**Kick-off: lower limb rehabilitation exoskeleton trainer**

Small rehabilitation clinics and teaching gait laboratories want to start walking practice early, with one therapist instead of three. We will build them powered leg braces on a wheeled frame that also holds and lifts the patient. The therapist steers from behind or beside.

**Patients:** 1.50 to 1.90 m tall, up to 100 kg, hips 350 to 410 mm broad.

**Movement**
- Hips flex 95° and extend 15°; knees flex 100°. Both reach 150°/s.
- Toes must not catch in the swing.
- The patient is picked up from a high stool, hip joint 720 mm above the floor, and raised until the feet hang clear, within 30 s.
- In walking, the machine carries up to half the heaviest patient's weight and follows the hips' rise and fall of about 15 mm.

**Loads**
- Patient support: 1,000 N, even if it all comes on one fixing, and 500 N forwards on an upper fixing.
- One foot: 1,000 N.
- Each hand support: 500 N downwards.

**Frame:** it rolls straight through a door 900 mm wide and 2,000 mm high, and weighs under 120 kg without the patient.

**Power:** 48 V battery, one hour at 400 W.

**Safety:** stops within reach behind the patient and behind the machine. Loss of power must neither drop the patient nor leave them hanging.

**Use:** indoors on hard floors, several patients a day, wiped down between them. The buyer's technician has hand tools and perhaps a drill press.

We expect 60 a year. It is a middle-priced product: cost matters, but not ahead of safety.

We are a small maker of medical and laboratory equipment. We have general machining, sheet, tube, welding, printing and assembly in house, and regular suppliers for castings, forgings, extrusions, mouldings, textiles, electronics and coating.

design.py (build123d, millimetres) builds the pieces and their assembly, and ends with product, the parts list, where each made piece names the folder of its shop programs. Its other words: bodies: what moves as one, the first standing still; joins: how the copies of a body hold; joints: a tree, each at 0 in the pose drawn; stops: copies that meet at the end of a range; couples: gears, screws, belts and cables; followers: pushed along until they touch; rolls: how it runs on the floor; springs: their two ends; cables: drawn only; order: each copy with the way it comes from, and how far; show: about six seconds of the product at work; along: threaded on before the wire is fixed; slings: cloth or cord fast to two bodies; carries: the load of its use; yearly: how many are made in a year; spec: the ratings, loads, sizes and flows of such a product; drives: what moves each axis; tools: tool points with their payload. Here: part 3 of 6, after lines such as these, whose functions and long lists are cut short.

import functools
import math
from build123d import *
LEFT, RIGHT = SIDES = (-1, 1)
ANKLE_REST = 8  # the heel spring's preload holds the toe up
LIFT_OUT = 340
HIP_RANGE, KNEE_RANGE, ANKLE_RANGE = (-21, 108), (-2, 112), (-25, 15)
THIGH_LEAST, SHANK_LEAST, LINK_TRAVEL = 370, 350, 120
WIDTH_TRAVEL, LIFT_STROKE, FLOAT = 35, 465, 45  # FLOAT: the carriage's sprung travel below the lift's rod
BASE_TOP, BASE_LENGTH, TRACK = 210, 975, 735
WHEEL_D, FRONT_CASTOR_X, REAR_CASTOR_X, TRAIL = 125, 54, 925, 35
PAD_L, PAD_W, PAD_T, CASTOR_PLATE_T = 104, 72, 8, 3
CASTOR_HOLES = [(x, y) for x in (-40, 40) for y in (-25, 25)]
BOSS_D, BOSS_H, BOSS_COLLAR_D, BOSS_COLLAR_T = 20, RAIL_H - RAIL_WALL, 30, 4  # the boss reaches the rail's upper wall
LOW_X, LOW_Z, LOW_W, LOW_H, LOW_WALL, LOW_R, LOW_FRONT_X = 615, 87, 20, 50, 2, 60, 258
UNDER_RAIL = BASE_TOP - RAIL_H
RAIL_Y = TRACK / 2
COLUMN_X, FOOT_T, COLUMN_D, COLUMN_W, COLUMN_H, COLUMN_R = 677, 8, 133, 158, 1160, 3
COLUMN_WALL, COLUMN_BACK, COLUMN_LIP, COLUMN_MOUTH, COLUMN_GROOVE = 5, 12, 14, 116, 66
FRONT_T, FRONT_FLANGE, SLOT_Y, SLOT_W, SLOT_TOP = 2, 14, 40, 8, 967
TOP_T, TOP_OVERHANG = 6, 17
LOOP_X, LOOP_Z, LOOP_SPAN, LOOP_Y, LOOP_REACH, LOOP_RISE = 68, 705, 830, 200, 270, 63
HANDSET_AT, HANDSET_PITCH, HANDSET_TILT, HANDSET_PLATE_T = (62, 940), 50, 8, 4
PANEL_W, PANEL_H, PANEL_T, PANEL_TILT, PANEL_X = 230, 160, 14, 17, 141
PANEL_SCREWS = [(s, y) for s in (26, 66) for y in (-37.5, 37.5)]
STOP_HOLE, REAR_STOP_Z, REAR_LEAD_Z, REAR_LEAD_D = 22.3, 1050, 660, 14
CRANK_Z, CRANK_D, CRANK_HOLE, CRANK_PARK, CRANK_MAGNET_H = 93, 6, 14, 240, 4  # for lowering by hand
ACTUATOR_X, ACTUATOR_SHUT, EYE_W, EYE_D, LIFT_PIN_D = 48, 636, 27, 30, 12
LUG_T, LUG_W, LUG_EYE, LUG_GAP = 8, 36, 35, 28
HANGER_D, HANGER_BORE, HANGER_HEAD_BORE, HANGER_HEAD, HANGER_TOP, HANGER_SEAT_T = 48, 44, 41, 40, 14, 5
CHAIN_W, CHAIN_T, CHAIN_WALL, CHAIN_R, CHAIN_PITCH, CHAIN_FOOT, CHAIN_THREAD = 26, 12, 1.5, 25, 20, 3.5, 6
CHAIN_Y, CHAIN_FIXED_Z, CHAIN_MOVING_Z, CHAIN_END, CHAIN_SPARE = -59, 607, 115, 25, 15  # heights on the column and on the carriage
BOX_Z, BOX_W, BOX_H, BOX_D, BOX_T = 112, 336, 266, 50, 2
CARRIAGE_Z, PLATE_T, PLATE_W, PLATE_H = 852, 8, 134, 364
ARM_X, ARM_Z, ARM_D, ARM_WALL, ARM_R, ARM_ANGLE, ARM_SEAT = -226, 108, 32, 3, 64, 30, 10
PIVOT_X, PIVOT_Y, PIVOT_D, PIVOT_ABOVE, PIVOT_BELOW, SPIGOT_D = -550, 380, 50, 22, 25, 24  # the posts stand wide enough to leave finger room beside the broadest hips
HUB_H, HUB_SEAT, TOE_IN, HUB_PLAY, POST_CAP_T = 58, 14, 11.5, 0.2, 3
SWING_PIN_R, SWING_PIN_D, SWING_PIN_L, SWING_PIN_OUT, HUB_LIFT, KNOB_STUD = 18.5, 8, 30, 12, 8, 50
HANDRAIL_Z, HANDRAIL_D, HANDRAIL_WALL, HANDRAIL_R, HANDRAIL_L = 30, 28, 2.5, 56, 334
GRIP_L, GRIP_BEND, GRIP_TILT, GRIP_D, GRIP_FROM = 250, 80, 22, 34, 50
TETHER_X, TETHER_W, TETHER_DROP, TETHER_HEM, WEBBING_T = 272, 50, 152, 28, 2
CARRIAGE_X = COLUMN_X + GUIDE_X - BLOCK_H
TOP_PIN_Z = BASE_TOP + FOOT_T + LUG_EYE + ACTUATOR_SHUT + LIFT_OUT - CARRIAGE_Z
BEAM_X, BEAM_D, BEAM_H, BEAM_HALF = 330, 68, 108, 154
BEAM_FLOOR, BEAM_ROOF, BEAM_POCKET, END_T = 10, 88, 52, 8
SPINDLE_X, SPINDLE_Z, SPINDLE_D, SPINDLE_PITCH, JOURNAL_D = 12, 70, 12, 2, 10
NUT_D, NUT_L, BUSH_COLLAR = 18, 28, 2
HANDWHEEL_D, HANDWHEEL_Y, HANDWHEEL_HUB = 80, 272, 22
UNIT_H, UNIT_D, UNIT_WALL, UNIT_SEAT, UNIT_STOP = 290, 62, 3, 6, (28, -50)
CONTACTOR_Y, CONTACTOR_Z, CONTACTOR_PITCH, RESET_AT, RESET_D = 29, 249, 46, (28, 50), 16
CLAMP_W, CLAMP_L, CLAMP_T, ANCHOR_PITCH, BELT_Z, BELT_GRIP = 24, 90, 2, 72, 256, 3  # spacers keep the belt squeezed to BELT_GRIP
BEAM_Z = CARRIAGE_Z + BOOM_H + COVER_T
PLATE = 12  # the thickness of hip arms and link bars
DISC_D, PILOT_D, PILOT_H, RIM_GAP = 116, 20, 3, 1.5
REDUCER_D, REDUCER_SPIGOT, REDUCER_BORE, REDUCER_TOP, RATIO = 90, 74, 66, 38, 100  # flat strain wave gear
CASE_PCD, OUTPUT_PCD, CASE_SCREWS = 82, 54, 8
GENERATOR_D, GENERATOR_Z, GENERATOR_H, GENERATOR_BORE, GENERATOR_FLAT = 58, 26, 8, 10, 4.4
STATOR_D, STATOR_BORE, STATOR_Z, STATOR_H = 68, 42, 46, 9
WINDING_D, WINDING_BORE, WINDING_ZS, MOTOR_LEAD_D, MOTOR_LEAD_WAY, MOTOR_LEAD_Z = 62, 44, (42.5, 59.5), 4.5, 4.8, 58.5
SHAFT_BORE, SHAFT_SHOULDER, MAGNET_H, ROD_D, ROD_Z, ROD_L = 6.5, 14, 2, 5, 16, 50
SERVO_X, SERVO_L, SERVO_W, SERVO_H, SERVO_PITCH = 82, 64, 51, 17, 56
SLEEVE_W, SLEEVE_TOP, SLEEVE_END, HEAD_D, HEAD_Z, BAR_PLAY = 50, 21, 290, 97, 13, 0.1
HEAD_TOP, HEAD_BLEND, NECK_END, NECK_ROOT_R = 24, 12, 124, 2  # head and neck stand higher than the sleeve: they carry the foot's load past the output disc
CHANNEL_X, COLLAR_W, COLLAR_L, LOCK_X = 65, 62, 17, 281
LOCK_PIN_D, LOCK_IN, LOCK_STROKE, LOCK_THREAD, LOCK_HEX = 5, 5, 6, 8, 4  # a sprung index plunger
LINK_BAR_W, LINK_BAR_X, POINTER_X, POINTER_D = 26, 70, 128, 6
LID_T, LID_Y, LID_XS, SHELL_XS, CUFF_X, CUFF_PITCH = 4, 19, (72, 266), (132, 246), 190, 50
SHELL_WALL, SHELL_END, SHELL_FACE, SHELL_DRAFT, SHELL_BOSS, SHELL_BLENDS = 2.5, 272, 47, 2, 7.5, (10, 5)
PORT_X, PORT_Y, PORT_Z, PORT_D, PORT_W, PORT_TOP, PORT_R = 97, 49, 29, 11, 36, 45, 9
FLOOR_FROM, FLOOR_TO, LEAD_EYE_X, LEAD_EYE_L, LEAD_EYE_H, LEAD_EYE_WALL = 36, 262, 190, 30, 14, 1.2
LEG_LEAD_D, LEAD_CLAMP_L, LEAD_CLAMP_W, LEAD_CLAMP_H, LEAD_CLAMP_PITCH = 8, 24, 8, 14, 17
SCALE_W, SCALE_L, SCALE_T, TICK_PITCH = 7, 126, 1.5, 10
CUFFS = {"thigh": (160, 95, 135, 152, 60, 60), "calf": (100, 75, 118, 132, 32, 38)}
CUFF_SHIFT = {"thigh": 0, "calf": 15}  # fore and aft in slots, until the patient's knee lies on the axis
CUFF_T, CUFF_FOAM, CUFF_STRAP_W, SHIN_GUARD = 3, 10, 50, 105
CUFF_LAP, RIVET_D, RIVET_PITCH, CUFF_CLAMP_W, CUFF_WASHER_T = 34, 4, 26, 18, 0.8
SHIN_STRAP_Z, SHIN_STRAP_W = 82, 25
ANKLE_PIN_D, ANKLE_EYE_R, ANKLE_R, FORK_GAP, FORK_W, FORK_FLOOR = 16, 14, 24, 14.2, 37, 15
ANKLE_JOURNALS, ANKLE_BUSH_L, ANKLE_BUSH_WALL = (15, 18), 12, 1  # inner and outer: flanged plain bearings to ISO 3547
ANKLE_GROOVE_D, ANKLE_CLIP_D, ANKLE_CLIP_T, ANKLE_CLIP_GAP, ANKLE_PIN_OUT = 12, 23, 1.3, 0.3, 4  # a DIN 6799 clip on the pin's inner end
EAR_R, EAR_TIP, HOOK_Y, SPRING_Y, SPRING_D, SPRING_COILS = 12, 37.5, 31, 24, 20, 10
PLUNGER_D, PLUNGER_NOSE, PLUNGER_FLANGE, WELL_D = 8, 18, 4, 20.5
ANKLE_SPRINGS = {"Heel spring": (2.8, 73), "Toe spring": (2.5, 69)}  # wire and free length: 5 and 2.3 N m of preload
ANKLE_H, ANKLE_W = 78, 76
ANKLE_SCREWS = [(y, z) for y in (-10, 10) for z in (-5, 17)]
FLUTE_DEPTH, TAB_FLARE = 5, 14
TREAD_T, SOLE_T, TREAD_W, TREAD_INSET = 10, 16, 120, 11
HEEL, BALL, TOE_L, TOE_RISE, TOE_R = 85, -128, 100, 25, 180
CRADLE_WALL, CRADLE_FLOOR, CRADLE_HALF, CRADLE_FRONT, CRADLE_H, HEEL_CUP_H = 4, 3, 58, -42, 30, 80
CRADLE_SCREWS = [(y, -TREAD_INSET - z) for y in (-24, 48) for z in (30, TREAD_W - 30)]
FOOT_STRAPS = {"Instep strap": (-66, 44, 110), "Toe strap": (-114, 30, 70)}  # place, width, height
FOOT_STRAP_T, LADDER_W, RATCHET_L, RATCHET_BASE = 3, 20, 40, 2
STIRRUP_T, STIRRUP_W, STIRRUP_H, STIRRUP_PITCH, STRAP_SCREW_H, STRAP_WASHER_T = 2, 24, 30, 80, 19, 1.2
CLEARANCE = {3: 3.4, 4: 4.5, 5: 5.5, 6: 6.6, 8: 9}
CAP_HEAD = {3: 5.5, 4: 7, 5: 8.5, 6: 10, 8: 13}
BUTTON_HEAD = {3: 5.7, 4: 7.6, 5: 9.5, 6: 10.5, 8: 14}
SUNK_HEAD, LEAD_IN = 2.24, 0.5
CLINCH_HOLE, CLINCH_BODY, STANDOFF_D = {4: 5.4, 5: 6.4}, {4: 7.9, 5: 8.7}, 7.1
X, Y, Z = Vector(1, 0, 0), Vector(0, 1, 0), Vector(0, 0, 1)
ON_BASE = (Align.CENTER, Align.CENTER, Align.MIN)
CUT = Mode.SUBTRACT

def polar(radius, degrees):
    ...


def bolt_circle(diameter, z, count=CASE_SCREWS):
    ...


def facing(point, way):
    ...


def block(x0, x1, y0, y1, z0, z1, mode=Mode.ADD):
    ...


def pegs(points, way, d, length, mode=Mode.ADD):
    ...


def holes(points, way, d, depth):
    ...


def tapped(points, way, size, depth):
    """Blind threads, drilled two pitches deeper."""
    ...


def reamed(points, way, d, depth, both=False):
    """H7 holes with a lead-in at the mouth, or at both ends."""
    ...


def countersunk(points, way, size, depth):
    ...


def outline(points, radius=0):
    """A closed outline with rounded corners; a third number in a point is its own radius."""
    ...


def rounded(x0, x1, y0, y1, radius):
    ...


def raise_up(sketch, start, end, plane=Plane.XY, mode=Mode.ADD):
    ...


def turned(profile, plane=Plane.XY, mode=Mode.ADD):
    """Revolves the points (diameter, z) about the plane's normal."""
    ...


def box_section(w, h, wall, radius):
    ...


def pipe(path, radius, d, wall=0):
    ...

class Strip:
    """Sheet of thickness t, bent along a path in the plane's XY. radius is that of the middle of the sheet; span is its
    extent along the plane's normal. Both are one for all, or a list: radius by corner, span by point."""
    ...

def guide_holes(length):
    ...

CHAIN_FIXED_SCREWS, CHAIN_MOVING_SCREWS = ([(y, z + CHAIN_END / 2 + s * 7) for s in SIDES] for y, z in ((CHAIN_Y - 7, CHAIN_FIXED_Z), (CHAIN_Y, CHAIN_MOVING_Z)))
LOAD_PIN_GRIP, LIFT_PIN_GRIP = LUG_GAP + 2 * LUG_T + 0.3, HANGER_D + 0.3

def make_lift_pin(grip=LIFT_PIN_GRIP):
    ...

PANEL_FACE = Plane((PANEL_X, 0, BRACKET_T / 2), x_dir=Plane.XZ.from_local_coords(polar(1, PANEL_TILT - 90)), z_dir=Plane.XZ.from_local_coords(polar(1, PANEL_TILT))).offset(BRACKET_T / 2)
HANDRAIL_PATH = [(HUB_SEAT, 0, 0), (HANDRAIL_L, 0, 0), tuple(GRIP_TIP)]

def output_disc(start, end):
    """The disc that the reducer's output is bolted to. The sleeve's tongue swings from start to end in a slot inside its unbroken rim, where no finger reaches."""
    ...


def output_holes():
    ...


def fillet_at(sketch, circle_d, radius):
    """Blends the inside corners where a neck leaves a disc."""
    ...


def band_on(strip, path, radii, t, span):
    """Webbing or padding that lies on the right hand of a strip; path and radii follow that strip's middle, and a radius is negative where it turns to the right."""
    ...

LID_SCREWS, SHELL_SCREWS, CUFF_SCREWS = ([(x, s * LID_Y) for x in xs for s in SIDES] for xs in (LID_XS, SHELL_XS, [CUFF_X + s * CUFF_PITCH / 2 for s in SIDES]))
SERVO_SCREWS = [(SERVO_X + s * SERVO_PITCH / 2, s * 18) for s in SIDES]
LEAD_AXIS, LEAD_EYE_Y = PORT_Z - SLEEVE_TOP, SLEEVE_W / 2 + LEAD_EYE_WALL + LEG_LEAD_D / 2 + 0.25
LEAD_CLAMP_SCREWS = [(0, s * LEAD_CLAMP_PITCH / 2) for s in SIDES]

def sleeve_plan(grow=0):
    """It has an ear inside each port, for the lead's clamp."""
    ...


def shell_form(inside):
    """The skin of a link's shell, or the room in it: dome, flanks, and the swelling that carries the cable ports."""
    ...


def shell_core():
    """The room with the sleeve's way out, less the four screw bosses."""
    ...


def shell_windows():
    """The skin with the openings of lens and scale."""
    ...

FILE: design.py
def port_slots():
    """The cable ports are open to the rim, so that a lead goes in with its plug on."""
    half, draft = PORT_D / 2, (PORT_Z - HEAD_Z) * math.tan(math.radians(SHELL_DRAFT))
    with BuildSketch(mode=Mode.PRIVATE) as sketch:
        with BuildLine():
            Polyline((PORT_X - half, PORT_Z), (PORT_X - half - draft, HEAD_Z), (PORT_X + half + draft, HEAD_Z), (PORT_X + half, PORT_Z))
            ThreePointArc((PORT_X + half, PORT_Z), (PORT_X, PORT_Z + half), (PORT_X - half, PORT_Z))
        make_face()
    return sketch.sketch


def make_link_shell():
    with BuildPart() as part:
        add(shell_windows())
        add(shell_core(), mode=CUT)
        raise_up(port_slots(), -2 * PORT_Y, 2 * PORT_Y, Plane.XZ, CUT)
    return part.part


def make_shell_floor():
    # it closes the shell beside the sleeve, and stays on the sleeve when the shell comes off
    with BuildPart() as part:
        extrude(Pos(0, -0.3) * section(shell_form(True), Plane.XY.offset(HEAD_Z + SHELL_WALL), mode=Mode.PRIVATE), SHELL_WALL, dir=-Z)
        block(FLOOR_FROM, FLOOR_TO, 0, 2 * PORT_Y, 0, SLEEVE_TOP, Mode.INTERSECT)
        raise_up(sleeve_plan(0.05), 0, SLEEVE_TOP, mode=CUT)
    return part.part


def make_lead_guide():
    # the floor behind a thigh's sleeve, with a round-lipped eye by which the knee's lead leaves
    middle, way = Plane.XY.offset(HEAD_Z + SHELL_WALL / 2) * Pos(LEAD_EYE_X, LEAD_EYE_Y), LEG_LEAD_D + 0.4
    with BuildPart() as part:
        with BuildSketch(middle):
            SlotOverall(LEAD_EYE_L + 2 * LEAD_EYE_WALL, way + 2 * LEAD_EYE_WALL)
        extrude(amount=LEAD_EYE_H / 2, both=True)
        add(make_shell_floor())
        with BuildSketch(middle):
            SlotOverall(LEAD_EYE_L, way)
        extrude(amount=LEAD_EYE_H / 2, both=True, mode=CUT)
        lips = part.faces().sort_by(Axis.Z)
        fillet([edge for face in (lips[0], lips[-1]) for edge in face.inner_wires()[0].edges()], LEAD_EYE_WALL - 0.3)
    return part.part


TICKS = [k * TICK_PITCH - LINK_TRAVEL / 2 for k in range(LINK_TRAVEL // TICK_PITCH + 1)]


def make_length_scale():
    with BuildPart() as part:
        with BuildSketch():
            SlotOverall(SCALE_L, SCALE_W)
        extrude(amount=SCALE_T)
        with Locations(*[(x, 0, SCALE_T) for x in TICKS]):
            Box(0.2, SCALE_W - 3, 0.6, mode=CUT)
    return part.part


def setting_holes(least):
    """One for each tick of the scale, in the bar's rear edge; the sprung lock pin rides on the edge and snaps into the next of them."""
    mouths, d, depth = [Vector(LOCK_X - least - LINK_TRAVEL / 2 - x, LINK_BAR_W / 2, PLATE / 2) for x in TICKS], LOCK_PIN_D + 0.1, LOCK_IN + LEAD_IN
    reamed(mouths, -Y, d, depth)
    with Locations(*[facing(p - Y * depth, -Y) for p in mouths]):
        Cone(d / 2, 0.05, 1.5, align=ON_BASE, mode=CUT)  # the drill's point


def make_thigh_bar():
    """From the knee axis; the bar runs up the thigh along -X."""
    with BuildPart() as part:
        with BuildSketch() as sketch:
            add(output_disc(*KNEE_RANGE))
            add(rounded(LINK_BAR_X - THIGH_LEAST, 0, -LINK_BAR_W / 2, LINK_BAR_W / 2, 3))
            fillet_at(sketch, DISC_D, 16)
        extrude(amount=PLATE)
        output_holes()
        reamed([(POINTER_X - THIGH_LEAST, 0)], Z, POINTER_D, PLATE, both=True)
        setting_holes(THIGH_LEAST)
    return part.part


def make_shank_bar():
    """From the ankle axis. At rest both ears touch their plungers. The heel's ear rolls on its plunger until its slope lies on the fork's floor; the toe's stops on its hook."""
    drop, rise = math.radians(ANKLE_REST - ANKLE_RANGE[0]), math.radians(ANKLE_RANGE[1] - ANKLE_REST)
    corner, hook = FORK_FLOOR / math.sin(drop), lambda y: (FORK_FLOOR - y * math.sin(rise)) / math.cos(rise)
    slope = (corner - EAR_TIP) * math.tan(drop)
    ears = [(-34, 5, 0), (slope - 6, EAR_TIP, 3), (slope, EAR_TIP, 0), (0, corner, EAR_R), (0, -HOOK_Y, 3), (hook(HOOK_Y), -HOOK_Y, 0), (hook(EAR_TIP), -EAR_TIP, 0), (-10, -EAR_TIP, 6), (-34, -5, 0)]
    with BuildPart() as part:
        with BuildSketch() as sketch:
            add(outline(ears), rotation=-ANKLE_REST)
            add(rounded(LINK_BAR_X - SHANK_LEAST, -15, -LINK_BAR_W / 2, LINK_BAR_W / 2, 3))
            fillet([v for v in sketch.vertices() if -40 < v.X < -20], 12)
            Circle(ANKLE_EYE_R)
            fillet_at(sketch, 2 * ANKLE_EYE_R, 3)
        extrude(amount=PLATE)
        reamed([(0, 0)], Z, ANKLE_PIN_D, PLATE, both=True)
        reamed([(POINTER_X - SHANK_LEAST, 0)], Z, POINTER_D, PLATE, both=True)
        setting_holes(SHANK_LEAST)
    return part.part


# ---------------------------------------------------------------- cuffs, from the middle of the face on the link: X behind, Y inward, Z along the link


def cuff_strips(kind):
    """A J-shaped shell, the padded wrap in it, and the strap: riveted under a clamp to the shell's front end, and closed on hook tape round its back."""
    length, behind, before, deep, rear_r, front_r = CUFFS[kind]
    pad_in, shell_in, strap_in, half = CUFF_T + CUFF_FOAM / 2, CUFF_T / 2, -WEBBING_T / 2, length / 2
    clear = SLEEVE_W / 2 + CUFF_SHIFT[kind]
    start, end = -clear - 4 - CUFF_LAP, deep - rear_r - 4
    shell = Strip([(start, shell_in), (behind - shell_in, shell_in), (behind - shell_in, end)], rear_r - shell_in, CUFF_T, (-half, half))
    back, fore, far = behind - pad_in, pad_in - before, deep - pad_in
    full, guard = (-half, half), (-half, half + SHIN_GUARD * (kind == "calf"))
    pad = Strip([(back, deep / 2 - 2), (back, pad_in), (fore, pad_in), (fore, far), (back, far), (back, deep / 2 + 2)],
                [r - pad_in for r in (rear_r, front_r, front_r, rear_r)], CUFF_FOAM, [full, full, guard, guard, full, full])
    strap = Strip([(start + CUFF_LAP, strap_in), (strap_in - before, strap_in), (strap_in - before, deep - strap_in), (behind - strap_in, deep - strap_in), (behind - strap_in, strap_in),
                   (clear + 0.5, strap_in)], [r - strap_in for r in (front_r, front_r, rear_r, rear_r)], WEBBING_T, (-CUFF_STRAP_W / 2, CUFF_STRAP_W / 2))
    return shell, pad, strap


def cuff_rivets(kind):
    start = cuff_strips(kind)[0].flats[0][0].X
    return [(start + CUFF_LAP / 3, -WEBBING_T, s * RIVET_PITCH / 2) for s in SIDES]


def cuff_shell(kind):
    strip = cuff_strips(kind)[0]
    with BuildPart() as part:
        strip.form()
        fillet(strip.corners(part, 0), 20)
        holes(cuff_rivets(kind), Y, RIVET_D + 0.1, WEBBING_T + CUFF_T)
        if CUFF_SHIFT[kind]:
            with BuildSketch(Plane.XZ):
                with Locations(*[(0, s * CUFF_PITCH / 2) for s in SIDES]):
                    SlotOverall(2 * (LID_Y + CUFF_SHIFT[kind]) + 4.1, CLEARANCE[4])
            extrude(amount=-CUFF_T, mode=CUT)
        else:
            countersunk([(y, CUFF_T, x - CUFF_X) for x, y in CUFF_SCREWS], -Y, 4, CUFF_T)
            holes([(s * LID_Y, 0, e * (SHELL_XS[1] - SHELL_XS[0]) / 2) for s in SIDES for e in SIDES], Y, 9, CUFF_T)  # the shell's screws come out through these
    return part.part


def cuff_strap(kind):
    with BuildPart() as part:
        cuff_strips(kind)[2].form()
        holes(cuff_rivets(kind), Y, RIVET_D + 0.1, WEBBING_T)
    return part.part


def make_cuff_clamp():
    with BuildPart() as part:
        with BuildSketch():
            RectangleRounded(CUFF_STRAP_W, CUFF_CLAMP_W, 5)
        extrude(amount=CLAMP_T)
        holes([(s * RIVET_PITCH / 2, 0) for s in SIDES], Z, RIVET_D + 0.1, CLAMP_T)
    return part.part


def shin_strap():
    """It runs round the front of the calf pad's shin guard."""
    _, _, before, deep, _, front_r = CUFFS["calf"]
    pad_in = CUFF_T + CUFF_FOAM / 2
    path = [(-34, deep - pad_in), (pad_in - before, deep - pad_in), (pad_in - before, pad_in), (-34, pad_in)]
    return band_on(cuff_strips("calf")[1], path, [front_r - pad_in] * 2, WEBBING_T, (SHIN_STRAP_Z - SHIN_STRAP_W / 2, SHIN_STRAP_Z + SHIN_STRAP_W / 2))


def make_shin_strap():
    return plain_strip(shin_strap())


def plain_strip(strip):
    with BuildPart() as part:
        strip.form()
    return part.part


def make_thigh_cuff():
    return cuff_shell("thigh")


def make_calf_cuff():
    return cuff_shell("calf")


def make_thigh_pad():
    return plain_strip(cuff_strips("thigh")[1])


def make_calf_pad():
    return plain_strip(cuff_strips("calf")[1])


def make_thigh_strap():
    return cuff_strap("thigh")


def make_calf_strap():
    return cuff_strap("calf")


# ---------------------------------------------------------------- foot

FORK_IN, FORK_OUT = (PLATE - FORK_W) / 2, (PLATE + FORK_W) / 2
ANKLE_SEATS = [d + 2 * ANKLE_BUSH_WALL for d in ANKLE_JOURNALS]
ANKLE_DIAMETERS = (ANKLE_JOURNALS[0] - 0.03, ANKLE_PIN_D + 0.04, ANKLE_JOURNALS[1] - 0.03)
ANKLE_CLIP_Z, ANKLE_PIN_TIP = FORK_IN - ANKLE_CLIP_GAP, FORK_IN - ANKLE_PIN_OUT
TREAD_OUT, TREAD_IN = -TREAD_INSET, -TREAD_INSET - TREAD_W
TREAD_MID = (TREAD_OUT + TREAD_IN) / 2


def make_ankle_bracket():
    """Each spring presses its plunger against a lip under the fork's floor, so that the two preloads do not cancel."""
    side = [(ANKLE_H, ANKLE_W / 2), (-10, ANKLE_W / 2, 14), (-ANKLE_R, 17, 12)]
    with BuildPart() as part:
        raise_up(outline(side + [(x, -y, *r) for x, y, *r in reversed(side)]), FORK_IN, FORK_OUT)
        block(-2 * ANKLE_R, FORK_FLOOR, -ANKLE_W, ANKLE_W, (PLATE - FORK_GAP) / 2, (PLATE + FORK_GAP) / 2, CUT)
        for y in (-SPRING_Y, 0, SPRING_Y):  # flutes
            with BuildSketch(Plane.XY.offset(FORK_OUT)):
                with Locations((ANKLE_H - 26, y)):
                    SlotOverall(38, 9)
            extrude(amount=-FLUTE_DEPTH, mode=CUT)
        for face, way, d in zip((FORK_IN, FORK_OUT), (Z, -Z), ANKLE_SEATS):
            reamed([(0, 0, face)], way, d, FORK_W / 2)
        wells = [(ANKLE_H, s * SPRING_Y, PLATE / 2) for s in SIDES]
        holes(wells, -X, WELL_D, ANKLE_H - PLUNGER_NOSE)
        holes(wells, -X, PLUNGER_D + 0.1, ANKLE_H - FORK_FLOOR)
        tapped([(ANKLE_H, y, z) for y, z in ANKLE_SCREWS], -X, 6, 17)
    return part.part


def make_ankle_pin(stock=0):
    """It is pressed into the shank bar up to its shoulder, and turns in a bush in each cheek; a clip keeps it from creeping back out. stock: what is left on its diameters for grinding."""
    (inner, seat, outer), lead = (d + stock for d in ANKLE_DIAMETERS), LEAD_IN + stock / 2
    low = ANKLE_CLIP_Z - ANKLE_CLIP_T - 0.05
    groove = [(inner, low), (ANKLE_GROOVE_D, low), (ANKLE_GROOVE_D, ANKLE_CLIP_Z), (inner, ANKLE_CLIP_Z)]
    with BuildPart() as part:
        turned([(0, ANKLE_PIN_TIP), (inner - 2 * lead, ANKLE_PIN_TIP), (inner, ANKLE_PIN_TIP + lead), *groove, (inner, stock / 2), (seat, (seat - inner + stock) / 2), (seat, PLATE), (outer, PLATE),
                (outer, FORK_OUT - lead), (outer - 2 * lead, FORK_OUT), (0, FORK_OUT)])
    return part.part


def make_ankle_bush(bore):
    """Its flange lies inside the fork, and takes the shank bar's side thrust."""
    return make_flanged_bush(bore, bore + 2 * ANKLE_BUSH_WALL + 0.06, ANKLE_BUSH_L - ANKLE_BUSH_WALL, bore + 8, ANKLE_BUSH_WALL)


SPRING_SEAT = PLUNGER_NOSE + PLUNGER_FLANGE

def make_ankle_plunger():
    """From the face that bears on the ear."""
    flange, spigot, end = WELL_D - 0.2, SPRING_D - 6, SPRING_SEAT + 6
    with BuildPart() as part:
        turned([(0, 0), (PLUNGER_D - 1, 0), (PLUNGER_D, 0.5), (PLUNGER_D, PLUNGER_NOSE), (flange - 1, PLUNGER_NOSE), (flange, PLUNGER_NOSE + 0.5), (flange, SPRING_SEAT), (spigot, SPRING_SEAT),
                (spigot, end - 1), (spigot - 2, end), (0, end)])
    return part.part


def rocker(depth, t, side=LEFT):
    """A layer of the foot whose middle lies this far under the footplate's top: flat from the heel, then curving up to the toe."""
    x, ball = ANKLE_H + depth, BALL - depth * math.tan(math.radians(TOE_RISE / 2))
    toe = Vector(x, ball) + polar(TOE_L + BALL - ball, -90 - TOE_RISE)
    return Strip([(u, -side * v) for u, v in ((x, HEEL), (x, ball), (toe.X, toe.Y))], TOE_R + depth, t, (TREAD_IN, TREAD_OUT))


TREAD, SOLE = rocker(TREAD_T / 2, TREAD_T), rocker(TREAD_T + SOLE_T / 2, SOLE_T)


def binding(name, side=LEFT):
    """The frame of a foot strap, on the middle of the footplate's top: X down, Y along the foot."""
    along, flat = FOOT_STRAPS[name][0], TREAD.flats[0][1].Y
    rolled = math.degrees(max(flat - along, 0) / TOE_R)
    return Pos(ANKLE_H - TOE_R, -side * max(along, flat), TREAD_MID) * Rot(0, 0, side * rolled) * Pos(TOE_R, 0, 0)


STIRRUP_HALF = TREAD_W / 2 + 1.5 * STIRRUP_T
STIRRUP = Strip([(x, s * STIRRUP_HALF) for x, s in ((-STIRRUP_H, -1), (TREAD_T + STIRRUP_T / 2, -1), (TREAD_T + STIRRUP_T / 2, 1), (-STIRRUP_H, 1))], 1.5 * STIRRUP_T, STIRRUP_T,
                (-STIRRUP_W / 2, STIRRUP_W / 2), Plane.XZ)
STIRRUP_SCREWS = [(TREAD_T + STIRRUP_T, 0, s * STIRRUP_PITCH / 2) for s in SIDES]


def make_left_footplate():
    under = ANKLE_H + TREAD_T
    with BuildPart() as part:
        TREAD.form()
        fillet(TREAD.corners(part, 0) + TREAD.corners(part, -1), 52)
        tab = [(-ANKLE_W, TREAD_MID), (-ANKLE_W, TREAD_OUT), (-ANKLE_W / 2 - TAB_FLARE, TREAD_OUT, 8), (-ANKLE_W / 2, FORK_OUT + 2, 4), (ANKLE_W / 2, FORK_OUT + 2, 4), (ANKLE_W / 2 + 6, TREAD_MID)]
        raise_up(outline(tab), ANKLE_H, under, Plane.YZ)
        countersunk([(under, y, z) for y, z in ANKLE_SCREWS], -X, 6, TREAD_T)
        holes([(under, y, z) for y, z in CRADLE_SCREWS], -X, 3, TREAD_T)
        for frame in map(Plane, map(binding, FOOT_STRAPS)):
            holes([frame.from_local_coords(p) for p in STIRRUP_SCREWS], -frame.x_dir, 3, 2 * TREAD_T)
    return part.part


def make_right_footplate():
    return mirror(make_left_footplate(), Plane.XZ)


def make_sole():
    with BuildPart() as part:
        SOLE.form()
        fillet(SOLE.corners(part, 0) + SOLE.corners(part, -1), 52)
    return part.part


def make_foot_cradle():
    """A heel cup with a window, on a thin floor; ahead of it the footplate's whole width is free."""
    plan = lambda inset: outline([(CRADLE_FRONT - inset, TREAD_MID - CRADLE_HALF + inset), (HEEL - inset, TREAD_MID - CRADLE_HALF + inset, 52 - inset),
                                  (HEEL - inset, TREAD_MID + CRADLE_HALF - inset, 52 - inset), (CRADLE_FRONT - inset, TREAD_MID + CRADLE_HALF - inset)])
    high, low, floor = ANKLE_H - HEEL_CUP_H, ANKLE_H - CRADLE_H, ANKLE_H - CRADLE_FLOOR
    side = [(ANKLE_H, HEEL + 5), (high, HEEL + 5), (high, 30, 14), (low, -25, 20), (ANKLE_H - 1, CRADLE_FRONT + 1), (ANKLE_H, CRADLE_FRONT + 1)]
    with BuildPart() as part:
        raise_up(plan(0), high, ANKLE_H, Plane.YZ)
        raise_up(plan(CRADLE_WALL), high, floor, Plane.YZ, CUT)
        raise_up(outline(side), TREAD_IN, TREAD_OUT, mode=Mode.INTERSECT)
        raise_up(rounded(ANKLE_H - 48, ANKLE_H - 14, HEEL - 40, HEEL - 12, 9), TREAD_IN, TREAD_OUT, mode=CUT)
        countersunk([(floor, y, z) for y, z in CRADLE_SCREWS], X, 3, CRADLE_FLOOR)
    return part.part


def make_stirrup():
    """It passes under the footplate, and its ears carry the two ends of a foot strap."""
    with BuildPart() as part:
        STIRRUP.form()
        fillet(STIRRUP.corners(part, 0) + STIRRUP.corners(part, -1), 10)
        holes([(-STRAP_SCREW_H, 0, -TREAD_W)], Z, CLINCH_HOLE[5], 2 * TREAD_W)
        countersunk(STIRRUP_SCREWS, -X, 3, STIRRUP_T)
    return part.part


def foot_strap(name, ladder=False):
    """The padded strap rises from the inner ear and ends under its ratchet; the toothed ladder rises from the outer ear and passes through it."""
    _, width, height = FOOT_STRAPS[name]
    half = STIRRUP_HALF + (STIRRUP_T + FOOT_STRAP_T) / 2
    radius, top = min(half - RATCHET_L / 2 - 2, height - STIRRUP_H - 2), -height - FOOT_STRAP_T - RATCHET_BASE
    path, width = ([(-8, half), (top, half), (top, -RATCHET_L - 10)], LADDER_W) if ladder else ([(2, -half), (-height, -half), (-height, RATCHET_L / 2)], width)
    return Strip(path, radius, FOOT_STRAP_T, (-width / 2, width / 2), Plane.XZ)


def screwed_strap(name, ladder=False):
    strip = foot_strap(name, ladder)
    with BuildPart() as part:
        strip.form()
        holes([(-STRAP_SCREW_H, 0, -TREAD_W)], Z, CLEARANCE[5], 2 * TREAD_W)
        if ladder:
            with Locations(strip.face(1).location * Pos((strip.flats[1][1] - strip.flats[1][0]).length / 2, 0, -FOOT_STRAP_T / 2)), GridLocations(4, 0, 16, 1):
                Box(2, LADDER_W - 4, 2, mode=CUT)
    return part.part


def make_instep_strap():
    return screwed_strap("Instep strap")


def make_toe_strap():
    return screwed_strap("Toe strap")


def ankle_spring(name):
    return ring(SPRING_D, SPRING_D - 2 * ANKLE_SPRINGS[name][0], 0, ANKLE_H - SPRING_SEAT)


def make_heel_spring():
    return ankle_spring("Heel spring")


def make_toe_spring():
    return ankle_spring("Toe spring")


# ---------------------------------------------------------------- standard parts


def ring(outer, inner, z0, z1):
    with BuildPart() as part:
        turned([(inner, z0), (outer, z0), (outer, z1), (inner, z1)])
    return part.part


def hexagon(across_flats):
    with BuildSketch(mode=Mode.PRIVATE) as sketch:
        RegularPolygon(across_flats / 2, 6, major_radius=False)
    return sketch.sketch


@functools.cache
def make_screw(name):
    """A screw by its standard's name, such as ISO4762 M4x12."""
    standard, size = name.split(" M")
    d, length = map(int, size.split("x"))
    shank = [(0, -length), (0.8 * d, -length), (d, 0.1 * d - length)]
    cap, button = CAP_HEAD[d], BUTTON_HEAD[d]
    head = {"ISO4762": [(d, 0), (cap, 0), (cap, 0.9 * d), (0.9 * cap, d), (0, d)],
            "ISO7380": [(d, 0), (button, 0), (button, 0.1 * d), (0.8 * button, 0.35 * d), (0.45 * button, 0.55 * d), (0, 0.55 * d)],
            "ISO10642": [(d, -0.62 * d), (SUNK_HEAD * d, 0), (0, 0)],
            "ISO4017": [(d, 0), (0, 0)], "ISO4026": [(d, 0), (0, 0)]}[standard]
    with BuildPart() as part:
        turned(shank + head)
        if standard == "ISO4017":
            raise_up(hexagon(cap), 0, 0.66 * d)
        else:
            raise_up(hexagon((0.5 if standard == "ISO4026" else 0.62) * d), head[-1][1] - 0.4 * d, head[-1][1], mode=CUT)
    return part.part


def make_nut(d, across_flats, height):
    with BuildPart() as part:
        raise_up(hexagon(across_flats), 0, height)
        holes([(0, 0)], Z, d, height)
    return part.part


def make_dowel(d, length):
    with BuildPart() as part:
        turned([(0, 0), (d - 1, 0), (d, 0.5), (d, length - 0.5), (d - 1, length), (0, length)])
    return part.part


def make_clip(groove, outer, t):
    with BuildPart() as part:
        add(ring(outer, groove, 0, t))
        block(0, outer, -0.42 * groove, 0.42 * groove, 0, t, CUT)
    return part.part


def make_clinch_nut(d):
    with BuildPart() as part:
        turned([(d, -0.9), (CLINCH_HOLE[d], -0.9), (CLINCH_HOLE[d], 0), (CLINCH_BODY[d], 0), (CLINCH_BODY[d], 2), (d, 2)])
    return part.part


def make_flanged_bush(bore, outer, length, collar_d, collar_t):
    with BuildPart() as part:
        turned([(bore, -length), (outer, -length), (outer, 0), (collar_d, 0), (collar_d, collar_t), (bore, collar_t)])
    return part.part


# ---------------------------------------------------------------- bought units

WHEEL_PLANE = Plane.XZ
FORK_H = UNDER_RAIL - PAD_T - WHEEL_D / 2
SWIVEL_H = UNDER_RAIL - BOSS_COLLAR_T - WHEEL_D / 2


def make_front_fork():
    """From the wheel's centre."""
    with BuildPart() as part:
        raise_up(rounded(-50, 50, -36, 36, 6), FORK_H - CASTOR_PLATE_T, FORK_H)
        for s in SIDES:
            raise_up(outline([(-29, FORK_H), (-29, 50, 40), (-14, -17, 13), (14, -17, 13), (29, 50, 40), (29, FORK_H)]), s * 19, s * 22, WHEEL_PLANE)
            raise_up(hexagon(15), s * 22, s * 28, WHEEL_PLANE)
        pegs([(0, -22, 0)], Y, 10, 44)
        holes([(x, y, FORK_H) for x, y in CASTOR_HOLES], -Z, CLEARANCE[8], CASTOR_PLATE_T)
    return part.part


def make_front_wheel():
    with BuildPart() as part:
        half = [(10.1, 18.8), (26, 18.8), (32, 9), (82, 7), (88, 14), (94, 14)]
        turned(half + [(d, -z) for d, z in reversed(half)], WHEEL_PLANE)
    return part.part


def make_tyre(inner, width, radius):
    with BuildPart() as part:
        turned([(inner, -width / 2), (WHEEL_D, -width / 2, radius), (WHEEL_D, width / 2, radius), (inner, width / 2)], WHEEL_PLANE)
    return part.part


def make_rear_stem():
    """From the face that bears on the boss."""
    with BuildPart() as part:
        turned([(0, 16), (12, 16), (12, 0), (0, 0)])
        raise_up(hexagon(27), -8, 0)
        pegs([(0, 0, -8)], -Z, 16, 44)
    return part.part


def make_rear_swivel():
    with BuildPart() as part:
        turned([(0, -8.1), (42, -8.1, 3), (42.6, -15), (41, -15), (41, -16), (42.6, -16), (44, -33), (34, -36), (34, -92, 8), (0, -92)])
        with BuildSketch(WHEEL_PLANE):
            with Locations((TRAIL, -SWIVEL_H)):
                Circle(52)
            add(outline([(0, -14), (TRAIL + 25, -30, 20), (TRAIL + 45, -SWIVEL_H + 20), (0, -SWIVEL_H)]))
        extrude(amount=16, both=True)
        raise_up(outline([(TRAIL + 20, -32), (TRAIL + 78, -40, 2), (TRAIL + 78, -47, 2), (TRAIL + 25, -46)]), -15, 15, WHEEL_PLANE)  # brake pedal
        holes([(0, 0, 0)], -Z, 16.1, 52.2)
        holes([(TRAIL, -20, -SWIVEL_H)], Y, 12.1, 40)
    return part.part


def make_rear_wheels():
    with BuildPart() as part:
        half = [(0, 41), (26, 41, 2), (30, 39), (108, 37), (108, 18), (24, 18), (24, 16.1), (12, 16.1)]
        turned(half + [(d, -z, *r) for d, z, *r in reversed(half)], WHEEL_PLANE)
    return part.part


def rail_flank(width, height, play=0):
    half, waist = width / 2 + play, width / 2 + play - 2
    return [(half, height - 11.5 + 0.4 * play), (waist, height - 9.5 + 0.4 * play), (waist, height - 6.5 - 0.4 * play), (half, height - 4.5 - 0.4 * play), (half, height + play)]


def make_guide_rail(length, width, height, screw, sunk):
    """Along X, standing on z = 0."""
    with BuildPart() as part:
        half = [(width / 2, 0), *rail_flank(width, height)]
        raise_up(outline(half + [(-y, z) for y, z in reversed(half)]), -length / 2, length / 2, Plane.YZ)
        spots = [(x, 0, height) for x in guide_holes(length)]
        holes(spots, -Z, CLEARANCE[screw], height)
        holes(spots, -Z, CAP_HEAD[screw] + 0.5, sunk)
    return part.part


def make_guide_block(length, width, height, gap, rail, screws, size, thread):
    """rail: the width and height of its rail."""
    with BuildPart() as part:
        flank = rail_flank(*rail, 0.05)
        half = [(width / 2, height), (width / 2, gap), (flank[0][0], gap), *[p for p in flank if p[1] > gap]]
        raise_up(outline(half + [(-y, z) for y, z in reversed(half)]), -length / 2, length / 2, Plane.YZ)
        holes([(a, b, height) for a, b in screws], -Z, size, thread)
    return part.part


def make_actuator_case():
    """From its lower eye."""
    with BuildPart() as part:
        pegs([(-EYE_W / 2, 0, 0)], X, EYE_D, EYE_W)
        block(-EYE_W / 2, EYE_W / 2, -EYE_D / 2, EYE_D / 2, 0, 24)
        raise_up(rounded(-27, 72, -30, 30, 22), 24, 92)
        pegs([(46, 0, 92)], Z, 50, 110)
        pegs([(0, 0, 92)], Z, 42, ACTUATOR_SHUT - 130)
        holes([(0, 0, 60)], Z, 30.1, ACTUATOR_SHUT)
        holes([(-EYE_W / 2, 0, 0)], X, LIFT_PIN_D, EYE_W)
        raise_up(Pos(0, CRANK_Z - LUG_EYE) * hexagon(CRANK_D), 60, 72, Plane.YZ, CUT)
    return part.part


def make_load_pin():
    """A clevis pin with a head for the gauges' lead, and a flag that stands on the column's foot so that it cannot turn."""
    with BuildPart() as part:
        add(make_lift_pin(LOAD_PIN_GRIP))
        pegs([(0, 0, 0)], Z, 18, 14)
        block(-9, 9, 0, LUG_EYE - 0.5, 0, 3)
    return part.part


def make_crank():
    """It lies on z = 0, with the middle of its arm at the origin."""
    with BuildPart() as part:
        with BuildLine() as line:
            FilletPolyline((-50, -45, CRANK_D / 2), (0, -45, CRANK_D / 2), (0, 45, CRANK_D / 2), (60, 45, CRANK_D / 2), radius=10)
        sweep(Plane((-50, -45, CRANK_D / 2), x_dir=Y, z_dir=X) * hexagon(CRANK_D), line.wire())
    return part.part


CHAIN_XS = [COLUMN_LIP + CHAIN_FOOT + CHAIN_T / 2 + 2 * CHAIN_R * k for k in (0, 1)]
CHAIN_ENDS, CHAIN_CROWN = (CHAIN_FIXED_Z, CHAIN_MOVING_Z + CARRIAGE_Z - BASE_TOP - FOOT_T), CHAIN_FIXED_Z + CHAIN_END + CHAIN_SPARE + (LIFT_OUT + FLOAT) / 2
CHAIN_SECTION = box_section(CHAIN_T, CHAIN_W, CHAIN_WALL, CHAIN_WALL + 0.5)
CHAIN_THREADS = [[Vector(COLUMN_LIP, y, z) for y, z in CHAIN_FIXED_SCREWS], [Vector(CARRIAGE_X - PLATE_T - COLUMN_X, y, z - CHAIN_MOVING_Z + CHAIN_ENDS[1]) for y, z in CHAIN_MOVING_SCREWS]]


def chain_bracket(k):
    """The end bracket on the column's lip (0) or on the carriage plate (1)."""
    x, s, end = CHAIN_XS[k], SIDES[k], CHAIN_ENDS[k]
    with BuildPart(mode=Mode.PRIVATE) as part:
        raise_up(Pos(x, CHAIN_Y) * CHAIN_SECTION, end, end + CHAIN_END)
        block(x + s * (CHAIN_T / 2 + CHAIN_FOOT - CHAIN_THREAD), x + s * (CHAIN_T / 2 + CHAIN_FOOT), CHAIN_Y - CHAIN_W / 2, CHAIN_Y + CHAIN_W / 2, end, end + CHAIN_END)
        holes(CHAIN_THREADS[k], -s * X, 4, CHAIN_THREAD)
    return part.part


def make_energy_chain():
    """In the column's frame: a standing loop between its two brackets."""
    feet, crown = [Vector(x, CHAIN_Y, z + CHAIN_END) for x, z in zip(CHAIN_XS, CHAIN_ENDS)], [(x, CHAIN_Y, CHAIN_CROWN) for x in CHAIN_XS]
    with BuildPart() as part:
        with BuildLine() as line:
            Line(feet[0], crown[0])
            ThreePointArc(crown[0], (CHAIN_XS[0] + CHAIN_R, CHAIN_Y, CHAIN_CROWN + CHAIN_R), crown[1])
            Line(crown[1], feet[1])
        sweep(Pos(feet[0]) * CHAIN_SECTION, line.wire())
        for x, _, low in feet:
            for z in range(round(low) + 5, round(CHAIN_CROWN) - CHAIN_PITCH // 2, CHAIN_PITCH):
                block(x - CHAIN_T, x + CHAIN_T, CHAIN_Y - CHAIN_W / 2 + 4, CHAIN_Y + CHAIN_W / 2 - 4, z, z + CHAIN_PITCH / 2, CUT)
    return part.part


def make_actuator_rod():
    """From its eye."""
    with BuildPart() as part:
        pegs([(-EYE_W / 2, 0, 0)], X, EYE_D, EYE_W)
        block(-EYE_W / 2, EYE_W / 2, -EYE_D / 2, EYE_D / 2, -22, 0)
        pegs([(0, 0, -22)], -Z, 30, ACTUATOR_SHUT - 82)
        holes([(-EYE_W / 2, 0, 0)], X, LIFT_PIN_D, EYE_W)
    return part.part


def make_eared_case(length, width, height, screws, size, ear=3):
    """An electrical unit on z = 0, with a flange for its screws at each end."""
    reach = max(x for x, _ in screws) + 1.5 * size
    with BuildPart() as part:
        raise_up(rounded(-length / 2, length / 2, -width / 2, width / 2, 3), 0, height)
        raise_up(rounded(-reach, reach, -width / 2, width / 2, 2), 0, ear)
        holes(screws, Z, CLEARANCE[size], ear)
    return part.part


def make_servo_drive():
    with BuildPart() as part:
        raise_up(rounded(-SERVO_L / 2, SERVO_L / 2, -SERVO_W / 2, SERVO_W / 2, 2), 0, 3)
        raise_up(rounded(-24, 24, -SERVO_W / 2, SERVO_W / 2, 2), 0, SERVO_H - 4)
        for y, w in ((0, 14), (17, 10)):  # motor and encoder sockets
            block(-22, -12, y - w / 2, y + w / 2, 0, SERVO_H)
        block(10, 24, -SERVO_W / 2, SERVO_W / 2, 0, SERVO_H)  # supply and bus sockets
        holes([(x - SERVO_X, y) for x, y in SERVO_SCREWS], Z, CLEARANCE[3], 3)
    return part.part


def make_reducer_ring():
    with BuildPart() as part:
        spigot = REDUCER_SPIGOT - 0.02
        turned([(REDUCER_BORE, HEAD_Z + 1), (spigot - 1, HEAD_Z + 1), (spigot, HEAD_Z + 1.5), (spigot, HEAD_TOP), (REDUCER_D, HEAD_TOP), (REDUCER_D, REDUCER_TOP), (REDUCER_BORE, REDUCER_TOP)])
        holes(bolt_circle(CASE_PCD, HEAD_TOP), Z, CLEARANCE[4], REDUCER_TOP)
    return part.part


def make_reducer_output():
    outer, pilot, low, floor = REDUCER_BORE - 0.1, PILOT_D - 0.02, PLATE - PILOT_H, GENERATOR_Z - 2
    with BuildPart() as part:
        turned([(0, low), (pilot - 1, low), (pilot, low + 0.5), (pilot, PLATE), (outer, PLATE), (outer, REDUCER_TOP - 3),
                (GENERATOR_D + 0.1, REDUCER_TOP - 3), (GENERATOR_D + 0.1, floor), (ROD_D + 0.02, floor), (ROD_D + 0.02, ROD_Z), (0, ROD_Z)])
        holes(bolt_circle(OUTPUT_PCD, PLATE), Z, 5, 10)
    return part.part


def make_stator():
    with BuildPart() as part:
        add(ring(STATOR_D - 0.04, STATOR_BORE, STATOR_Z, STATOR_Z + STATOR_H))
        add(ring(WINDING_D, WINDING_BORE, *WINDING_ZS))
    return part.part


def make_wave_generator():
    with BuildPart() as part:
        add(ring(GENERATOR_D, GENERATOR_BORE, GENERATOR_Z, GENERATOR_Z + GENERATOR_H))
        block(GENERATOR_FLAT, GENERATOR_BORE, -GENERATOR_BORE, GENERATOR_BORE, GENERATOR_Z, GENERATOR_Z + GENERATOR_H)
    return part.part


LOCK_SEAT = (COLLAR_W - LINK_BAR_W) / 2


def make_lock_screw():
    """The index plunger's threaded body, which holds its spring; z = 0 is the bar's edge."""
    with BuildPart() as part:
        pegs([(0, 0, LOCK_STROKE - LOCK_IN)], Z, LOCK_THREAD, LOCK_SEAT - LOCK_STROKE + LOCK_IN)
        raise_up(hexagon(10), LOCK_SEAT, LOCK_SEAT + LOCK_HEX)
        holes([(0, 0)], Z, LOCK_PIN_D + 0.05, LOCK_SEAT + LOCK_HEX)
    return part.part


def make_lock_pin():
    knob = LOCK_SEAT + LOCK_HEX
    with BuildPart() as part:
        turned([(0, -LOCK_IN), (LOCK_PIN_D - 1, -LOCK_IN), (LOCK_PIN_D, 0.5 - LOCK_IN), (LOCK_PIN_D, knob), (11, knob), (11, knob + 3), (18, knob + 6), (18, knob + 10, 1.5), (0, knob + 10)])
    return part.part


def make_port_grommet(bore):
    """It slides into a port's slot and stands on the shell's floor; z = 0 lies on the shell, and Y points away from the rim."""
    slot, flange = Pos(-PORT_X, -PORT_Z) * port_slots(), PORT_D + 4
    with BuildPart() as part:
        raise_up(slot, 0.6 - SHELL_WALL, 0.6)
        pegs([(0, 0, -SHELL_WALL)], Z, PORT_D, SHELL_WALL + 0.3)
        pegs([(0, 0, 0.3)], Z, flange, 1.7)
        raise_up(rounded(-flange / 2, flange / 2, HEAD_Z + SHELL_WALL - PORT_Z, flange / 2, 3), -SHELL_WALL - 1.5, -SHELL_WALL)
        if bore:
            holes([(0, 0, 2)], -Z, bore, SHELL_WALL + 3.5)
    return part.part


def make_ratchet():
    """It lies on z = 0, and the ladder passes along X under its lever."""
    half, roof = RATCHET_L / 2, RATCHET_BASE + FOOT_STRAP_T + 0.3
    with BuildPart() as part:
        raise_up(outline([(-half, 0), (half, 0), (half, 8, 3), (4, 15, 6), (-half, 9, 3)]), -LADDER_W / 2 - 4, LADDER_W / 2 + 4, Plane.XZ)
        raise_up(outline([(4, 14), (2, 9), (-half - 8, 24, 1), (-half - 6, 27, 1)]), -LADDER_W / 2, LADDER_W / 2, Plane.XZ)
        block(-half, half, -LADDER_W / 2 - 0.2, LADDER_W / 2 + 0.2, RATCHET_BASE, roof, CUT)
    return part.part


def make_strap_ring():
    with BuildPart() as part:
        raise_up(box_section(CUFF_STRAP_W + 8, 22, 3, 5), 0, 3)
    return part.part


def make_coupler():
    """It lies on z = 0, with the network lead's plug hanging from it along -Y."""
    with BuildPart() as part:
        raise_up(rounded(-14, 14, -9, 9, 2), 0, 16)
        turned([(0, 0), (11, 0), (11, 24), (7, 36), (0, 36)], Plane((0, 0, 8), z_dir=-Y))
    return part.part


def make_spindle_nut():
    with BuildPart() as part:
        add(ring(NUT_D - 0.02, SPINDLE_D + 0.1, -NUT_L / 2, NUT_L / 2))
        holes([(NUT_D / 2, 0, 0)], -X, 4, 1)  # spotted for its set screw
    return part.part


def make_rivet(grip):
    with BuildPart() as part:
        half = [(0, 2.4), (4.4, 1.8), (7, 0), (RIVET_D, 0)]
        turned(half + [(d, -grip - z) for d, z in reversed(half)])
    return part.part


def make_cable_clip(axis, bore):
    """It stands on z = 0, and the cable runs along X."""
    with BuildPart() as part:
        raise_up(outline([(-axis, 0), (axis, 0), (axis, 2 * axis, 6), (-axis, 2 * axis, 6)]), -9, 9, Plane.YZ)
        holes([(-9, 0, axis)], X, bore, 18)
    return part.part


def make_lead_clamp():
    """It stands on z = 0, and its screws squeeze the sheath of a lead that runs along X."""
    with BuildPart() as part:
        raise_up(rounded(-LEAD_CLAMP_W / 2, LEAD_CLAMP_W / 2, -LEAD_CLAMP_L / 2, LEAD_CLAMP_L / 2, 3.5), 0, LEAD_CLAMP_H)
        holes([(-LEAD_CLAMP_W / 2, 0, LEAD_AXIS)], X, LEG_LEAD_D - 0.5, LEAD_CLAMP_W)
        holes(LEAD_CLAMP_SCREWS, Z, CLEARANCE[3], LEAD_CLAMP_H)
    return part.part


def make_spindle():
    shoulder, journal = BEAM_HALF - BUSH_COLLAR - 0.15, JOURNAL_D - 0.04
    end = HANDWHEEL_Y + HANDWHEEL_HUB
    with BuildPart() as part:
        turned([(0, -end), (journal, -end), (journal, -shoulder), (SPINDLE_D, -shoulder), (SPINDLE_D, shoulder), (journal, shoulder), (journal, BEAM_HALF + END_T), (0, BEAM_HALF + END_T)])
        block(JOURNAL_D / 2 - 1, JOURNAL_D, -JOURNAL_D, JOURNAL_D, -end, -HANDWHEEL_Y, CUT)
    return part.part


def make_handwheel():
    """From the inner end of its hub, outward along -Z."""
    rim = 14
    with BuildPart() as part:
        with Locations((0, 0, rim / 2 - HANDWHEEL_HUB + 2)):
            Torus(HANDWHEEL_D / 2 - rim / 2, rim / 2)
        pegs([(0, 0, 0)], -Z, 24, HANDWHEEL_HUB)
        with PolarLocations(0, 3, 60):
            with Locations((HANDWHEEL_D / 4 + 2, 0, rim / 2 - HANDWHEEL_HUB + 2)):
                Box(HANDWHEEL_D / 2 - 16, 18, 6)
        holes([(0, 0, 0)], -Z, JOURNAL_D, HANDWHEEL_HUB)
        holes([(0, 0, -5)], X, 4, 12)
    return part.part


def make_knob():
    with BuildPart() as part:
        turned([(0, -KNOB_STUD), (8, -KNOB_STUD), (8, 0), (40, 0), (42, 5), (60, 9, 5), (56, 24, 8), (0, 26)])
    return part.part


def make_grip():
    with BuildPart() as part:
        pipe([(GRIP_FROM, 0, 0), *HANDRAIL_PATH[1:]], HANDRAIL_R, GRIP_D, (GRIP_D - HANDRAIL_D) / 2)
    return part.part


def make_tube_plug():
    ribs = HANDRAIL_D - 2 * HANDRAIL_WALL + 0.6
    with BuildPart() as part:
        turned([(0, -14), (ribs - 2, -14), (ribs, -12), (ribs, 0), (GRIP_D, 0), (GRIP_D, 5, 4), (0, 5)])
    return part.part


def make_collar(outer, inner, height, edge):
    """A ring or disc on z = 0, with a round upper edge."""
    with BuildPart() as part:
        turned([(inner, 0), (outer, 0), (outer, height, edge), (inner, height)])
    return part.part


def make_buckle(width):
    """A side release buckle that lies on z = 0."""
    with BuildPart() as part:
        raise_up(outline([(-width / 2 - 3, 22), (-width / 2 - 3, 2, 4), (-width / 2 + 3, -26, 6), (width / 2 - 3, -26, 6), (width / 2 + 3, 2, 4), (width / 2 + 3, 22)], 2), 0, 7)
        for s in SIDES:
            raise_up(outline([(s * 5, 2), (s * (width / 2 - 5), 2), (s * (width / 2 - 9), -20), (s * 5, -20)], 2), 0, 7, mode=CUT)
    return part.part


def make_stop_button():
    with BuildPart() as part:
        turned([(0, -34), (20, -34), (20, -14), (22, -14), (22, 0), (28, 0), (28, 7), (18, 7), (18, 12), (30, 12), (30, 21, 4), (0, 22)])
    return part.part


def make_reset_button():
    with BuildPart() as part:
        turned([(0, -26), (14, -26), (14, -12), (RESET_D, -12), (RESET_D, 0), (19, 0), (19, 2, 0.5), (13, 2), (13, 4, 1), (0, 4)])
    return part.part


def make_handset():
    with BuildPart() as part:
        raise_up(outline([(-24, -85), (24, -85), (28, 20, 60), (24, 85), (-24, 85), (-28, 20, 60)], 8), 0, 20)
        fillet(part.faces().sort_by(Axis.Z)[-1].edges(), 4)
        pegs([(x, y, 20) for x in (-11, 11) for y in (-35, -10)], Z, 13, 1)
        raise_up(rounded(20, 38, 13, 21, 2), 6, 14)  # the lug of its hanging clip
    return part.part


def make_touch_panel():
    with BuildPart() as part:
        raise_up(rounded(-PANEL_H / 2, PANEL_H / 2, -PANEL_W / 2, PANEL_W / 2, 8), 0, PANEL_T)
        raise_up(rounded(12 - PANEL_H / 2, PANEL_H / 2 - 12, 12 - PANEL_W / 2, PANEL_W / 2 - 12, 1), PANEL_T - 0.5, PANEL_T, mode=CUT)
        holes(PANEL_SCREWS, Z, 4, 8)
        with BuildSketch():  # the seam of its back cover, and the vents above that
            add(box_section(PANEL_H - 18, PANEL_W - 18, 0.8, 4))
            with Locations((5 - PANEL_H / 2, 0)), GridLocations(0, 16, 1, 5):
                SlotOverall(11, 2.5, rotation=90)
        extrude(amount=1, mode=CUT)
    return part.part


def make_rocker_switch():
    with BuildPart() as part:
        block(-9.5, 9.5, -6.35, 6.35, -11, 0)
        block(-3.9, 3.9, -2.4, 2.4, -17, -11)
        block(-10.5, 10.5, -7.5, 7.5, 0, 2)
        raise_up(outline([(-8, 2), (8, 2), (8, 5), (-8, 3)]), -5, 5, Plane.XZ)
    return part.part


def make_jack():
    with BuildPart() as part:
        turned([(0, -13), (6.5, -13), (6.5, -8), (8, -8), (8, 0), (10, 0), (10, 2), (5.6, 2), (5.6, -7), (0, -7)])
    return part.part


# ---------------------------------------------------------------- places

COLUMN = Pos(COLUMN_X, 0, BASE_TOP + FOOT_T)
TOP = COLUMN * Pos(0, 0, COLUMN_H)
PANEL = TOP * Pos(0, 0, TOP_T) * PANEL_FACE.location
BOX = Pos(COLUMN_X - FRONT_T, 0, BOX_Z)
CARRIAGE = Pos(CARRIAGE_X, 0, CARRIAGE_Z)
PELVIS = Pos(BEAM_X, 0, BEAM_Z)
LOW = Pos(LOW_X, 0, LOW_Z)
SPINDLE = PELVIS * Plane((SPINDLE_X, 0, SPINDLE_Z), x_dir=Z, z_dir=Y).location
FRONT_AXLES = [Pos(FRONT_CASTOR_X, s * RAIL_Y, WHEEL_D / 2) for s in SIDES]
REAR_STEMS = [Pos(REAR_CASTOR_X, s * RAIL_Y, UNDER_RAIL - BOSS_COLLAR_T) for s in SIDES]
REAR_AXLES = [stem * Pos(TRAIL, 0, -SWIVEL_H) for stem in REAR_STEMS]
ROD_EYE = CARRIAGE * Pos(-PLATE_T - LUG_EYE, 0, TOP_PIN_Z)
LIFT_PINS = [COLUMN * Plane((ACTUATOR_X - LUG_GAP / 2 - LUG_T, 0, LUG_EYE), x_dir=Y, z_dir=-X).location, ROD_EYE * Plane((-HANGER_D / 2, 0, 0), x_dir=-Z, z_dir=-X).location]
PIVOTS = {s: CARRIAGE * Pos(PIVOT_X, s * PIVOT_Y, ARM_Z + PIVOT_ABOVE) for s in SIDES}
POSTS = [PIVOTS[s] * Rot(0, 0, -s * ARM_ANGLE) for s in SIDES]
HUBS = {s: PIVOTS[s] * Rot(0, 0, 180 + s * TOE_IN) for s in SIDES}
HANDRAILS = {s: HUBS[s] * Pos(0, 0, HANDRAIL_Z) * Rot(90 - s * (90 - GRIP_TILT), 0, 0) for s in SIDES}
TETHER_PLACE = HUBS[LEFT] * Pos(TETHER_X, 0, HANDRAIL_Z)
HANDSET = COLUMN * Plane((HANDSET_AT[0], -COLUMN_W / 2, HANDSET_AT[1]), x_dir=X, z_dir=-Y).location
STOPS = [PELVIS * Pos(*UNIT_STOP, BEAM_H + UNIT_H), COLUMN * facing((COLUMN_D, 0, REAR_STOP_Z), X)]
RESET = PELVIS * Pos(*RESET_AT, BEAM_H + UNIT_H)
CRANK = COLUMN * Plane((COLUMN_D, 0, CRANK_PARK), x_dir=Y, z_dir=X).location
LOOPS = [COLUMN * Pos(LOOP_X, s * COLUMN_W / 2, LOOP_Z) * Rot(90 - 90 * s, 0, 0) for s in SIDES]
